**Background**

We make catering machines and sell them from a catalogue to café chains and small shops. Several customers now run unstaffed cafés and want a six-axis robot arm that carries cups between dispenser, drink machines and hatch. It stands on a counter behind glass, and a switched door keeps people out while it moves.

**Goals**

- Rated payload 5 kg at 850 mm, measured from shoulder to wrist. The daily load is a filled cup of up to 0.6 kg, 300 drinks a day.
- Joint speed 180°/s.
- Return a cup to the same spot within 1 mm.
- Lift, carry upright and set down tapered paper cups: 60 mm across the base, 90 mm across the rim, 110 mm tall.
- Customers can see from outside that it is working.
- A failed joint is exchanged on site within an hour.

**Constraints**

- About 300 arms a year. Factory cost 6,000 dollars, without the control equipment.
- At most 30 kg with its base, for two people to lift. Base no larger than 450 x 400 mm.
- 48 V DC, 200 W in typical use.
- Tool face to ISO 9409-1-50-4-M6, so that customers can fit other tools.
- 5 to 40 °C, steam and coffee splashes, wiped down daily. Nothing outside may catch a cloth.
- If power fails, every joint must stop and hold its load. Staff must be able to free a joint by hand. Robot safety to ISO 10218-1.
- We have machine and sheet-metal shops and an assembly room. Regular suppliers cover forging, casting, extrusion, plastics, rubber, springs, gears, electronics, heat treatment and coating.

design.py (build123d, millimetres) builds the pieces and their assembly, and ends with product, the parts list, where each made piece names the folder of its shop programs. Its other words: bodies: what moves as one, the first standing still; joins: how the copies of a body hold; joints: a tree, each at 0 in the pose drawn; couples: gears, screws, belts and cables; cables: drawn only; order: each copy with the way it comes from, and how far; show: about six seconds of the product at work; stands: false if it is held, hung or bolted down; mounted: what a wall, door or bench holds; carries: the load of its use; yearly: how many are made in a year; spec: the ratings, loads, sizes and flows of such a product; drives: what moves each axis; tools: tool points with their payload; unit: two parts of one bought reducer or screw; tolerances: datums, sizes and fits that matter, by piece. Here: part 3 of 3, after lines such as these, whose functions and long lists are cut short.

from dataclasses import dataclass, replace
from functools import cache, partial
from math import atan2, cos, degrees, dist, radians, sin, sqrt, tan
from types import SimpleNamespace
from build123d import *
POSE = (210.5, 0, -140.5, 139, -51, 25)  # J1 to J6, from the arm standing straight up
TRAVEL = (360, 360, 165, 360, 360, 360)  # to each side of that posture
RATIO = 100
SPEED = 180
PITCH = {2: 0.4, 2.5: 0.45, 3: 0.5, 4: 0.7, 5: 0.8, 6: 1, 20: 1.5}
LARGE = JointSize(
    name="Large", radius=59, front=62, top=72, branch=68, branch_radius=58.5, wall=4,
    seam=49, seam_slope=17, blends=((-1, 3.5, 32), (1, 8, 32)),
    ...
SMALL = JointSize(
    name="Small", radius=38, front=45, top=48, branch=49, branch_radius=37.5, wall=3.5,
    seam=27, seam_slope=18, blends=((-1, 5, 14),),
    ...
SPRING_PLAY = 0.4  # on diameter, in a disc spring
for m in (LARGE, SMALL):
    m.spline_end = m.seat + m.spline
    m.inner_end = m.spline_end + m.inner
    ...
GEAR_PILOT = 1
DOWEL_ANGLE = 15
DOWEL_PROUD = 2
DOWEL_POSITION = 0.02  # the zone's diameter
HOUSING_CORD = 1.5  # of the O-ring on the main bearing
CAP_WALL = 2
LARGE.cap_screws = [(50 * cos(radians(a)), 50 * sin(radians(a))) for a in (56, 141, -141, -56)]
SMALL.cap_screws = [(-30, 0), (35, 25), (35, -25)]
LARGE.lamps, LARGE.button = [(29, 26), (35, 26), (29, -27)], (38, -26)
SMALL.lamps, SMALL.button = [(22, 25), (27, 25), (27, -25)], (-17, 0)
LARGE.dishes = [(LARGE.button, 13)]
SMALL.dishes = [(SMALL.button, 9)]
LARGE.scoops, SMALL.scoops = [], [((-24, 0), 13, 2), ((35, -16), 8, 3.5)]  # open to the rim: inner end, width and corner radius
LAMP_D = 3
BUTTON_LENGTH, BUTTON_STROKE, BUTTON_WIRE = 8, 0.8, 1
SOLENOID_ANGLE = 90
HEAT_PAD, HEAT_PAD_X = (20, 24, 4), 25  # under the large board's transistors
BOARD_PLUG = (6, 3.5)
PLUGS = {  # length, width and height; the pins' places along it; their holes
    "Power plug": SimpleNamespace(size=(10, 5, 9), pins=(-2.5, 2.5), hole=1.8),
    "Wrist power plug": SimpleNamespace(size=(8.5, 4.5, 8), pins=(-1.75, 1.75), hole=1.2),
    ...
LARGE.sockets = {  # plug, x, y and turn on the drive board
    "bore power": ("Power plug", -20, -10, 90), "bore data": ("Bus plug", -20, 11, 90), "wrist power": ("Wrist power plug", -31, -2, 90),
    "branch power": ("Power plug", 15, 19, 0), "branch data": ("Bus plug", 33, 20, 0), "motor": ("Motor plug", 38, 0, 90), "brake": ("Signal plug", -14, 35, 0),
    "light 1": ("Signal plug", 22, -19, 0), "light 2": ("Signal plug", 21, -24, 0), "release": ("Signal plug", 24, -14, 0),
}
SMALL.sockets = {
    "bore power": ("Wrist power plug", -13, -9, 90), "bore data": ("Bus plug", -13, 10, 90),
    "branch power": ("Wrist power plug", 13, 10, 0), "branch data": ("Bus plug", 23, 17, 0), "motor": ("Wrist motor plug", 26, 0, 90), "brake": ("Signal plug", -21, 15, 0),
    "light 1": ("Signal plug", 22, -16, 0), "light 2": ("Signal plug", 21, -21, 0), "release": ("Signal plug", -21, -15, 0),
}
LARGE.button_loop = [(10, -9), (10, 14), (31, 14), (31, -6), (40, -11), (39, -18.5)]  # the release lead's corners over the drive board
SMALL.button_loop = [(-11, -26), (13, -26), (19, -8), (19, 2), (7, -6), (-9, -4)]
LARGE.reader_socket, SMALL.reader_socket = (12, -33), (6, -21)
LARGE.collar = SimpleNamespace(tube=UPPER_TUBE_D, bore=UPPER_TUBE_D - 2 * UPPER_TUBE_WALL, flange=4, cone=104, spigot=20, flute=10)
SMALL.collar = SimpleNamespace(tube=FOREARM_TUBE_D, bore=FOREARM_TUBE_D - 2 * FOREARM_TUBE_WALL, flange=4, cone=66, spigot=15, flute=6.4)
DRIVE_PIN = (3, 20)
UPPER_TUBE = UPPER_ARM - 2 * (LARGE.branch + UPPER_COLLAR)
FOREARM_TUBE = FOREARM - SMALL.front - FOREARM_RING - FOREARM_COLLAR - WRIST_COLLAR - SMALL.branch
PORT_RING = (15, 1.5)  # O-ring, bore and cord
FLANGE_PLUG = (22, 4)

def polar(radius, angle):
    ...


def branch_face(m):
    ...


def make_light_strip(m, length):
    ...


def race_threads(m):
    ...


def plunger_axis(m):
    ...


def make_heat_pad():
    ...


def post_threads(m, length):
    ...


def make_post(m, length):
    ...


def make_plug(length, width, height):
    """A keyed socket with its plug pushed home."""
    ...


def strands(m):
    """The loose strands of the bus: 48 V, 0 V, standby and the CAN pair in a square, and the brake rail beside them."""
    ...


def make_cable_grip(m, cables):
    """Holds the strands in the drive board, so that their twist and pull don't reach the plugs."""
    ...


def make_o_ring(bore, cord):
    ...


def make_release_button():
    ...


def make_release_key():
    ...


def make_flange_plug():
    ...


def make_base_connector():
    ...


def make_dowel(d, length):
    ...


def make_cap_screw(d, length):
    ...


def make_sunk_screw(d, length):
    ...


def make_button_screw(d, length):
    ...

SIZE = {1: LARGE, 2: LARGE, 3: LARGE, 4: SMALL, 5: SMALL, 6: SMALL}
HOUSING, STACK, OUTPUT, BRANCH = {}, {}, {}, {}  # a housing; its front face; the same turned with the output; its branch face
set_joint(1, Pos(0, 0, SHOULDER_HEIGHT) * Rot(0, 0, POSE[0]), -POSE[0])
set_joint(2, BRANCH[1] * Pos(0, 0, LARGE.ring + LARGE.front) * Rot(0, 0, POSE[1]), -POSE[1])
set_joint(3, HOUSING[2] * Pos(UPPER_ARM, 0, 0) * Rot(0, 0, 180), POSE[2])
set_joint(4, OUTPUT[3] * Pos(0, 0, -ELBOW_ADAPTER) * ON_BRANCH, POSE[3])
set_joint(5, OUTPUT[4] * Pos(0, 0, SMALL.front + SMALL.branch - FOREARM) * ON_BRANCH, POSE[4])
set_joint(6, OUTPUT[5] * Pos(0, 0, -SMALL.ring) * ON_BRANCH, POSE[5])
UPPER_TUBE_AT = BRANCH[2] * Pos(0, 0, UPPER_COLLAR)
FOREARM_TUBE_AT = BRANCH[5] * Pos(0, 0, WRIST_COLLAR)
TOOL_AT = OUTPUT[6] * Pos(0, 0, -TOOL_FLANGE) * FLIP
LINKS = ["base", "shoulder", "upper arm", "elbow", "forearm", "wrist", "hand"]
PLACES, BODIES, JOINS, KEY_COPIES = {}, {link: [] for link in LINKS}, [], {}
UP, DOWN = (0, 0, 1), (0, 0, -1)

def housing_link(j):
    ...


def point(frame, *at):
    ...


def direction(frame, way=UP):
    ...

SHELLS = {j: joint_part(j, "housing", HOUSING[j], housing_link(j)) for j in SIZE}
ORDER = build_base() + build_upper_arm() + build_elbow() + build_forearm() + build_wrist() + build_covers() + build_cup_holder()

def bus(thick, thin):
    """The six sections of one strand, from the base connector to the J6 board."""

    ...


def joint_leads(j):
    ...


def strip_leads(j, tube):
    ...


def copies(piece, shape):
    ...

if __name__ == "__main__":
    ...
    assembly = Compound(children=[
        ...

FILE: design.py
        *copies("Large short post", make_post(LARGE, LARGE.posts[1])),  # Large short post
        *copies("Small short post", make_post(SMALL, SMALL.posts[1])),  # Small short post
        *copies("Large board connector", make_plug(*BOARD_PLUG, LARGE.posts[1])),  # Large board connector
        *copies("Small board connector", make_plug(*BOARD_PLUG, SMALL.posts[1])),  # Small board connector
        *copies("Elbow cable grip", make_cable_grip(LARGE, SMALL)),  # Elbow cable grip
        *copies("Upper arm light strip", make_light_strip(LARGE, UPPER_TUBE)),  # Upper arm light strip
        *copies("Forearm light strip", make_light_strip(SMALL, FOREARM_TUBE)),  # Forearm light strip
        *copies("Port ring", make_o_ring(*PORT_RING)),  # Port ring
        *copies("Release button", make_release_button()),  # Release button
        *copies("Release key", make_release_key()),  # Release key
        *copies("Flange plug", make_flange_plug()),  # Flange plug
        *copies("Heat pad", make_heat_pad()),  # Heat pad
        *copies("Base connector", make_base_connector()),  # Base connector
        *copies("Power plug", make_plug(*PLUGS["Power plug"].size)),  # Power plug
        *copies("Wrist power plug", make_plug(*PLUGS["Wrist power plug"].size)),  # Wrist power plug
        *copies("Motor plug", make_plug(*PLUGS["Motor plug"].size)),  # Motor plug
        *copies("Wrist motor plug", make_plug(*PLUGS["Wrist motor plug"].size)),  # Wrist motor plug
        *copies("Bus plug", make_plug(*PLUGS["Bus plug"].size)),  # Bus plug
        *copies("Signal plug", make_plug(*PLUGS["Signal plug"].size)),  # Signal plug
        *copies("Terminator plug", make_plug(*PLUGS["Bus plug"].size)),  # Terminator plug
        *copies("Screw M2.5x6", make_cap_screw(2.5, 6)),  # Screw M2.5x6
        *copies("Screw M2.5x8", make_cap_screw(2.5, 8)),  # Screw M2.5x8

        *copies("Screw M2.5x12", make_cap_screw(2.5, 12)),  # Screw M2.5x12
        *copies("Screw M2.5x20", make_cap_screw(2.5, 20)),  # Screw M2.5x20
        *copies("Screw M3x6", make_cap_screw(3, 6)),  # Screw M3x6
        *copies("Screw M3x8", make_cap_screw(3, 8)),  # Screw M3x8
        *copies("Screw M3x16", make_cap_screw(3, 16)),  # Screw M3x16
        *copies("Screw M3x20", make_cap_screw(3, 20)),  # Screw M3x20
        *copies("Screw M3x25", make_cap_screw(3, 25)),  # Screw M3x25
        *copies("Screw M4x16", make_cap_screw(4, 16)),  # Screw M4x16
        *copies("Screw M4x20", make_cap_screw(4, 20)),  # Screw M4x20
        *copies("Screw M4x30", make_cap_screw(4, 30)),  # Screw M4x30
        *copies("Screw M5x25", make_cap_screw(5, 25)),  # Screw M5x25
        *copies("Sunk screw M2x5", make_sunk_screw(2, 5)),  # Sunk screw M2x5
        *copies("Sunk screw M3x6", make_sunk_screw(3, 6)),  # Sunk screw M3x6
        *copies("Sunk screw M3x12", make_sunk_screw(3, 12)),  # Sunk screw M3x12
        *copies("Sunk screw M4x12", make_sunk_screw(4, 12)),  # Sunk screw M4x12
        *copies("Button screw M3x5", make_button_screw(3, 5)),  # Button screw M3x5
        *copies("Dowel 2x6", make_dowel(2, 6)),  # Dowel 2x6
        *copies("Dowel 3x6", make_dowel(3, 6)),  # Dowel 3x6
        *copies("Dowel 3x20", make_dowel(*DRIVE_PIN)),  # Dowel 3x20
        *copies("Dowel 6x10", make_dowel(6, 10)),  # Dowel 6x10
    ])

CREAM, ALLOY, STAINLESS = "#e9e2cb", "aluminium 6061-T6", "stainless steel 303"


def made(material, finish, *names):
    return {name: {"folder": name.lower().replace(" ", "_"), "material": material, "finish": finish} for name in names}


def bought(name, material, finish, grams, **more):
    return {"bought": name, "material": material, "finish": finish, "grams": grams, **more}


def joint_pieces(m):
    def by_size(large, small):
        return large if m is LARGE else small

    gear = f"strain wave reducer set, high-torque hat type, size {m.gear}, {RATIO}:1"
    race = f"crossed roller bearing {m.cup_d + 1} x {m.bearing_d} x {m.outer + GEAR_PILOT}, piloted for the size {m.gear} gear set"
    motor = f"frameless brushless motor {m.stator_d} x {m.stator}, 48 V {m.watts} W"
    brake = f"spring-return pin solenoid 24 V, {by_size(24, 12)} W to pull and 1.5 W to hold, hardened pin, {m.stroke} mm stroke"
    # Both rings of the front rotor bearing sit tight, so it has the larger clearance C3
    ball = "deep groove ball bearing {} ZZ C3, {} x {} x {}".format(m.ball_name, *m.ball)
    steady = "thin ball bearing {} ZZ, {} x {} x {}".format(m.tube_ball_name, *m.tube_ball)
    scale = f"magnetic nonius encoder ring {m.magnet_d}, 32 and 31 pole pairs, on a steel hub"
    disc = "disc spring {0} x {1} x {2}, {4} free, {5} N at {3}".format(round(2 * m.star[0]), m.shaft_nose + SPRING_PLAY, *m.clutch_spring, m.clutch_newtons)
    threads = [{"male": False, "d": h.d, "pitch": PITCH[h.d], "from": [x, y, m.outer_end], "to": [x, y, m.outer_end - h.depth]} for h in race_threads(m) for x, y in h.spots]
    units = {
        "rigid ring": bought(gear, "ductile iron", "blackened steel", by_size(205, 45)),
        "flexspline": bought(gear, "steel", "steel", by_size(120, 42)),
        "wave generator": bought(gear, "steel", "steel", by_size(180, 25)),
        "inner race": bought(race, "steel", "steel", by_size(390, 85)),
        "outer race": bought(race, "steel", "steel", by_size(590, 175), threads=threads),
        "output seal": bought("rotary lip seal {} x {} x {}".format(*m.seal), "rubber NBR", "black rubber", by_size(22, 4)),
        "grease seal": bought("rotary lip seal {} x {} x {}".format(*m.grease_seal), "rubber NBR", "black rubber", by_size(2, 1)),
        "nose seal": bought("rotary lip seal {} x {} x {}".format(*m.nose_seal), "rubber NBR", "black rubber", by_size(2, 1)),
        "bearing inner ring": bought(ball, "steel", "steel", by_size(7, 3)),
        "bearing outer ring": bought(ball, "steel", "steel", by_size(15, 5)),
        "wave washer": bought(f"wave washer for a {m.ball[1]} mm bearing, 1.5 free", "spring steel", "blackened steel", 1),
        "tube bearing inner ring": bought(steady, "steel", "steel", by_size(3, 1.5)),
        "tube bearing outer ring": bought(steady, "steel", "steel", by_size(4, 2)),
        "clutch spring": bought(disc, "spring steel", "blackened steel", by_size(2.6, 0.6)),
        "clutch shim": bought("shim ring {} x {} x {}, chosen in steps of 0.05".format(m.shaft_nose, *m.shim), "steel", "steel", by_size(1.4, 0.4)),
        "snap ring": bought(f"snap ring without lugs for a {m.ball[0]} mm shaft, {m.snap_ring[2]} thick", "spring steel", "blackened steel", by_size(1.3, 0.9), flexible=True),
        "cap sleeve": bought(f"flanged compression limiter M{m.cap_bolt}, knurled, {m.limiter[0]} x {CAP_WALL}", "stainless steel 303", "stainless steel", by_size(0.2, 0.1)),
        "circlip": bought(f"circlip DIN 983 {m.shaft_nose} x {m.clip[2]}", "spring steel", "blackened steel", by_size(2.5, 1), flexible=True),
        "housing seal": {"bought": f"ORING {m.bearing_d}x{HOUSING_CORD}"},
        "stator": bought(motor, "steel", "copper", by_size(480, 85)),
        "magnet rotor": bought(motor, "steel", "nickel", by_size(175, 26)),
        "brake solenoid": bought(brake, "steel", "zinc steel", by_size(26, 9)),
        "brake plunger": bought(brake, "steel", "steel", by_size(3, 1)),
        "motor encoder ring": bought(f"{scale} for a {m.shaft_nose} mm shaft", "steel", "dark grey plastic", by_size(17, 7)),
        "output encoder ring": bought(f"{scale} for a {m.tube_d} mm shaft", "steel", "dark grey plastic", by_size(21, 10)),
        "long post": bought(f"hexagon spacer M{m.post} x {m.posts[0]}, male and female", "brass", "brass", by_size(4, 2), threads=post_threads(m, m.posts[0])),
        "short post": bought(f"hexagon spacer M{m.post} x {m.posts[1]}, male and female", "brass", "brass", by_size(2, 1), threads=post_threads(m, m.posts[1])),
        "board connector": bought(f"board-to-board connector 2 x 4, {m.posts[1]} high", "PA6", "black plastic", 0.5),
        "lead grommet": bought(f"slit rubber grommet for a {m.lead_hole} mm hole in a {m.case_wall} mm wall", "rubber NBR", "black rubber", by_size(1.2, 0.3)),
        "cable sleeve": bought(f"slit rubber sleeve for a {m.tube_bore} mm hole", "rubber NBR", "black rubber", 0.5),
        "light pipe": bought(f"panel light pipe {LAMP_D} x {m.pipe}", "PC", "clear", 0.2),
    }
    if m.lining:
        units["friction lining"] = bought(f"resin-bonded friction lining {2 * m.star[0]} x {m.shaft_nose + 1} x {m.lining}, dry friction 0.35", "bakelite", "dark grey plastic", 1)
    return {
        **made("aluminium A356", f"{CREAM} paint", f"{m.name} housing"),
        **made("ABS", f"{CREAM} plastic", f"{m.name} cap"),
        **made("foam", "grey rubber", f"{m.name} gasket"),
        **made(STAINLESS, "stainless steel", f"{m.name} output ring", f"{m.name} output tube"),
        **made(ALLOY, "aluminium", f"{m.name} bearing plate", f"{m.name} motor case", f"{m.name} encoder bridge"),
        **made("alloy steel 42CrMo4", "steel", f"{m.name} rotor shaft"),
        **made("spring steel", "steel", f"{m.name} brake star"),
        **made(*by_size(("stainless steel 304", "stainless steel"), ("phosphor bronze", "bronze")), f"{m.name} friction washer"),
        **made("structural steel S355", "zinc steel", f"{m.name} bearing retainer"),
        **made("FR4", "green plastic", f"{m.name} reading board", f"{m.name} drive board"),
        **{f"{m.name} {name}": unit for name, unit in units.items()},
    }


def joint_axes(j):
    """An axis, its rotor, the star that slips on that, the plunger of its brake, which is drawn released, and the button that releases it."""
    at, axis = point(HOUSING[j], 0, 0, -SIZE[j].front), direction(HOUSING[j])
    plunger = STACK[j] * Rot(0, 0, SOLENOID_ANGLE) * plunger_axis(SIZE[j])
    angle = (POSE[j - 1] + 180) % 360 - 180
    return [
        {"name": f"J{j}", "type": "hinge", "on": LINKS[j - 1], "moves": LINKS[j], "at": at, "axis": axis, "range": [-TRAVEL[j - 1] - angle, TRAVEL[j - 1] - angle]},
        {"name": f"J{j} rotor", "type": "hinge", "on": housing_link(j), "moves": f"J{j} rotor", "at": at, "axis": axis},
        {"name": f"J{j} clutch", "type": "hinge", "on": f"J{j} rotor", "moves": f"J{j} star", "at": at, "axis": axis, "holds_by": KEY_COPIES[j].clutch},
        {"name": f"J{j} brake", "type": "slide", "on": housing_link(j), "moves": f"J{j} brake", "at": point(plunger, 0, 0, SIZE[j].star[1] + 5), "axis": direction(plunger, DOWN),
         "range": [0, SIZE[j].stroke], "holds_by": KEY_COPIES[j].brake},
        {"name": f"J{j} release", "type": "slide", "on": housing_link(j), "moves": f"J{j} release", "at": point(HOUSING[j], *SIZE[j].button, SIZE[j].top), "axis": direction(HOUSING[j], DOWN),
         "range": [0, BUTTON_STROKE], "holds_by": KEY_COPIES[j].button},
    ]


STANDARDS = {"Screw": "ISO4762", "Sunk screw": "ISO10642", "Button screw": "ISO7380", "Dowel": "ISO2338"}
SERVING = [  # J1 to J6 from the waiting posture, and seconds; the fork stays level
    ((-99, -20.5, 24.5, 12.5, 1, -5.5), 0.9),  # under the cup dispenser
    ((-100.5, -11, 35, 1.5, 18.5, 10), 0.3),  # up round a cup
    ((-99, -20.5, 24.5, 12.5, 1, -5.5), 0.3),  # down with it
    ((133.5, -18, -1, 37, -18.5, -23.5), 2.1),  # round to the coffee machine
    ((131.5, -40.5, 33.5, 38.5, -6.5, -23.5), 0.4),  # under the spout
    ((133.5, -18, -1, 37, -18.5, -23.5), 0.5),  # out again
    ((-18, -48, 38.5, 26.5, -10, -18), 1.4),  # to the hatch
    ((-18, -60, 40, 27.5, -20.5, -20.5), 0.3),  # the cup stands, and the fork sinks to its narrow end
    ((-15, -58.5, 23.5, 25.5, -34.5, -23.5), 0.3),  # back off it
    ((0, 0, 0, 0, 0, 0), 0.6),
]

product = {
    "name": "Six-axis barista robot arm",
    "yearly": 300,
    "pieces": {
        **joint_pieces(LARGE),
        **joint_pieces(SMALL),
        **made("mild steel S235", "#b4b6b2 paint", "Plinth cover"),
        **made("mild steel S235", "dark grey paint", "Plinth frame"),
        **made(ALLOY, f"{CREAM} paint", "Foot", "Upper arm collar", "Upper arm tube", "Elbow adapter", "Forearm output ring", "Forearm collar", "Forearm tube", "Wrist collar"),
        **made(ALLOY, "aluminium", "Elbow output ring", "Tool flange", "Tool disc"),
        **made(ALLOY, "#66676a paint", "Fork neck"),
        **made(ALLOY, "#45463f paint", "Cup fork"),
        **made("aluminium 5052-H32", "black paint", "Port cover"),
        "Upper arm light strip": bought("LED strip in a silicone diffuser with sloped end caps, 12 V 3 W", "silicone", "#f6fac0 plastic", 12),
        "Forearm light strip": bought("LED strip in a silicone diffuser with sloped end caps, 12 V 2 W", "silicone", "#f6fac0 plastic", 8),
        **{f"{name} cable grip": bought(f"slit five-wire grommet, wires to {c.power_d}, for a {m.tube_bore + 2} mm hole", "rubber NBR", "black rubber", 2)
           for name, m, c in (("Large", LARGE, LARGE), ("Elbow", LARGE, SMALL), ("Small", SMALL, SMALL))},
        "Port ring": {"bought": "ORING {}x{}".format(*PORT_RING)},
        **{name: bought("sealed snap-in push button 7 mm, momentary, 5 N, 24 V 50 mA", "PA6", "#d8d2bc plastic", grams) for name, grams in (("Release button", 0.4), ("Release key", 0.1))},
        "Power plug": bought("keyed 2-pole plug and socket, 20 A", "PA6", "yellow plastic", 2),
        "Motor plug": bought("keyed 3-pole plug and socket, 20 A", "PA6", "black plastic", 3),
        "Wrist power plug": bought("keyed 2-pole plug and socket, 10 A", "PA6", "yellow plastic", 1),
        "Wrist motor plug": bought("keyed 3-pole plug and socket, 4 A", "PA6", "black plastic", 0.5),
        "Bus plug": bought("latching 4-pole plug and socket, 4 A", "PA6", "white plastic", 0.5),
        "Terminator plug": bought("latching 4-pole plug and socket, with a 120 ohm CAN terminator", "PA6", "white plastic", 0.6),
        "Signal plug": bought("latching 2-pole plug and socket, 2 A", "PA6", "white plastic", 0.3),
        "Flange plug": bought("rubber-jacketed sealing cap {} x {}".format(*FLANGE_PLUG), "rubber NBR", "black rubber", 2),
        "Heat pad": bought("self-adhesive thermal gap pad {} x {} x {}, 5 W/mK".format(*HEAT_PAD), "silicone", "grey rubber", 7),
        "Base connector": bought("M23 panel connector, 6 poles, 30 A", "brass", "nickel", 55, threads=[{"male": True, "d": 20, "pitch": PITCH[20], "from": [0, 0, 0], "to": [0, 0, -8]}]),
        # Cap screws are 12.9 and the others 10.9, all with a locking and sealing patch. The faces round each gear's grease and all branch faces get flange sealant.
        # The housings are A356-T6. Screws that bear on them or go into them are tightened to 0.4 (M2.5), 1.2 (M3), 2.8 (M4) and 5.5 N m (M5); the gear screws to 2 (M3) and 4.5 (M4).
        # The screws of the six caps bear on steel sleeves, and get only 0.5 (M3) and 0.25 N m (M2.5). The bearing retainers' get 0.15 N m.
        **{name: {"bought": f"{STANDARDS[kind]} {size}"} for name in PLACES for kind, _, size in [name.rpartition(" ")] if kind in STANDARDS},
    },
    "bodies": BODIES,
    "joins": JOINS,
    "tolerances": {
        "together": [["Elbow adapter", "Small housing"]],
        # The branch's dowel is loose in the elbow adapter, but a close fit in the wrist collar and in J5's output ring.
        "Small housing": {"features": [{"at": point(branch_face(SMALL).location, *polar(SMALL.bolt_circle / 2, DOWEL_ANGLE), -DOWEL_PROUD), "size": "H7", "position": DOWEL_POSITION}]},
    },
    # These are the arm's own ranges. In the cell the controller also keeps it off the plinth, the counter and itself.
    # The shoulder passes 25 mm over the plinth, which spares a finger but not a hand, so the cell's glass and door switch have to keep people away.
    "joints": [joint for j in SIZE for joint in joint_axes(j)],
    # The flexspline is held and the rigid ring drives, so a rotor makes one turn more than the gear's ratio.
    "couples": [{"follows": f"J{j} rotor", "drive": f"J{j}", "ratio": (RATIO + 1) * (-1 if j < 3 else 1), "between": KEY_COPIES[j].gear, "unit": True} for j in SIZE],
    # The ratings are the gears' own. A cup at full reach stays within them; 5 kg there puts J2 over its rated torque, and is for passing moves only.
    "drives": [{"joint": f"J{j}", "by": KEY_COPIES[j].motor, "rated": m.rated, "peak": m.peak, "speed": SPEED, "brake": True} for j, m in SIZE.items()],
    "tools": [{"on": "Tool flange-1", "at": point(TOOL_AT, 0, 0, 0), "payload_kg": 5}],
    # 48 V, 4 A usual: from the control box's 1 kW supply, whose electronic breaker opens at 20 A, through the base connector, whose shell earths the foot,
    # then by the red and black cores from drive board to drive board. They are 2.5 mm2 as far as J3, and 1 mm2 behind the 8 A fuse on the J3 board.
    # Braking energy: each board has bulk capacitors and a suppressor; the box has a chopper, 54 V into 3 ohms and 100 W, on the arm's side of its contactors.
    # 24 V standby, 1 A while the 48 V is off, fused at 4 A and kept up by a battery in the box: by the yellow core, 0.5 mm2, to every board.
    # There two diodes pass the higher of the two rails to the step-down converters, and to nothing else.
    # These give 12 V, 1 A for gate drivers and light strips, 5 V, 0.3 A for the encoders, and 3.3 V, 0.15 A for controller and CAN.
    # 48 V brake rail, 0.2 A holding and 0.7 A while one coil pulls, fused at 1 A: from the same supply ahead of the two stop contactors, through a pole of its own in each,
    # then by the purple core, 0.5 mm2, to every board, which chops it for the 24 V coil. Nothing in the arm joins it to the standby rail, or to the motors' 48 V, which a falling arm would feed.
    # The stop button and the cell's door switch, on two channels in the control box, have the motors slow the arm; after 0.5 s at most, the contactors break the motors' 48 V and the brake rail together.
    # They also open if the supply fails or its breaker trips. All six plungers then drop, whatever a controller or its transistor does.
    # At each start the box checks that the open rail is dead, and the motors try every brake with the rail on.
    # A pull lasts 0.1 s, with a pause before the next. The rail's electronic breaker in the box opens when more than 0.4 A last 0.3 s, so a shorted transistor burns no coil.
    # If a plunger drops at speed, its star slips in the clutch, which is built dry. A joint can be forced by hand in the same way.
    # J1 to J3: the linings are bedded in, and the shim is chosen for 180 to 200 N m, which the disc springs give at a friction of 0.27 to 0.5. J4 to J6: bronze, 15 to 30 N m at 0.1 to 0.2.
    # To free a joint without the 48 V, a hold-to-run key on the box feeds the brake rail from the battery's 24 V, and the joint's release button is pressed.
    # Its board then shorts the windings, so that the link sinks slowly, and pulls the plunger once a hand has eased the link off it.
    # With the 48 V on, the motor takes the load and backs the star off the plunger before every release. The brakes are pulled one after another.
    # CAN: the blue pair, along the same way, terminated in the control box and on the J6 board. The fork needs no wires, so none pass through J6.
    # In the other joints the five strands are loose, fine-stranded ETFE wire without a jacket; the bow in each branch gives the length that their twist takes up.
    # Each motor: its board's three-phase bridge, by the orange cores (1.5 mm2 for 18 A peak in J1 to J3, 0.5 mm2 for 3 A in J4 to J6). Each brake: the brake rail and its board's low-side switch, by the brown lead.
    # Both encoders of a joint: its reading board, by the board connector. Each release button: its board, by the two grey wires.
    # Light strips: the J2 and J5 boards, by the white leads, each with a socket of its own. There is no fan.
    # The blue, brown and white leads have two cores; each is drawn as one strand
    "cables": [
        *[section for pair in zip(strands(LARGE), strands(SMALL)) for section in bus(*pair)],
        *[lead for j in SIZE for lead in joint_leads(j)], *strip_leads(2, UPPER_TUBE_AT), *strip_leads(5, FOREARM_TUBE_AT),
    ],
    # Each module is built, greased, run in and calibrated on the bench, and is the spare part. The foot belongs to J1's, the J1 housing to J2's and the J6 housing to J5's.
    # With cap and drive board off, eight screws part the arm at any joint: the module leaves its housing whole, with gear, brake and encoders undisturbed.
    # With the shoulder turned over its slot, the plinth cover lifts off and bares the foot's bolts.
    "order": ORDER,
    "show": [
        *[{"move": {f"J{j}": angle for j, angle in zip(SIZE, angles)}, "seconds": seconds} for angles, seconds in SERVING],
        {"move": {f"J{j} brake": m.stroke for j, m in SIZE.items()}, "seconds": 0.1},
    ],
    "stands": False,
    "mounted": ["Foot-1", "Plinth frame-1"],
    "carries": [{"on": ["Tool disc-1"], "newtons": 50}, {"on": ["Cup fork-1"], "newtons": 7}],
    "spec": {"grams": 22000 + 5000, "volts": 48, "watts": 200, "mates": [["Tool flange-1", "PCD 50"], ["Foot-1", "PCD 150"]]},
}
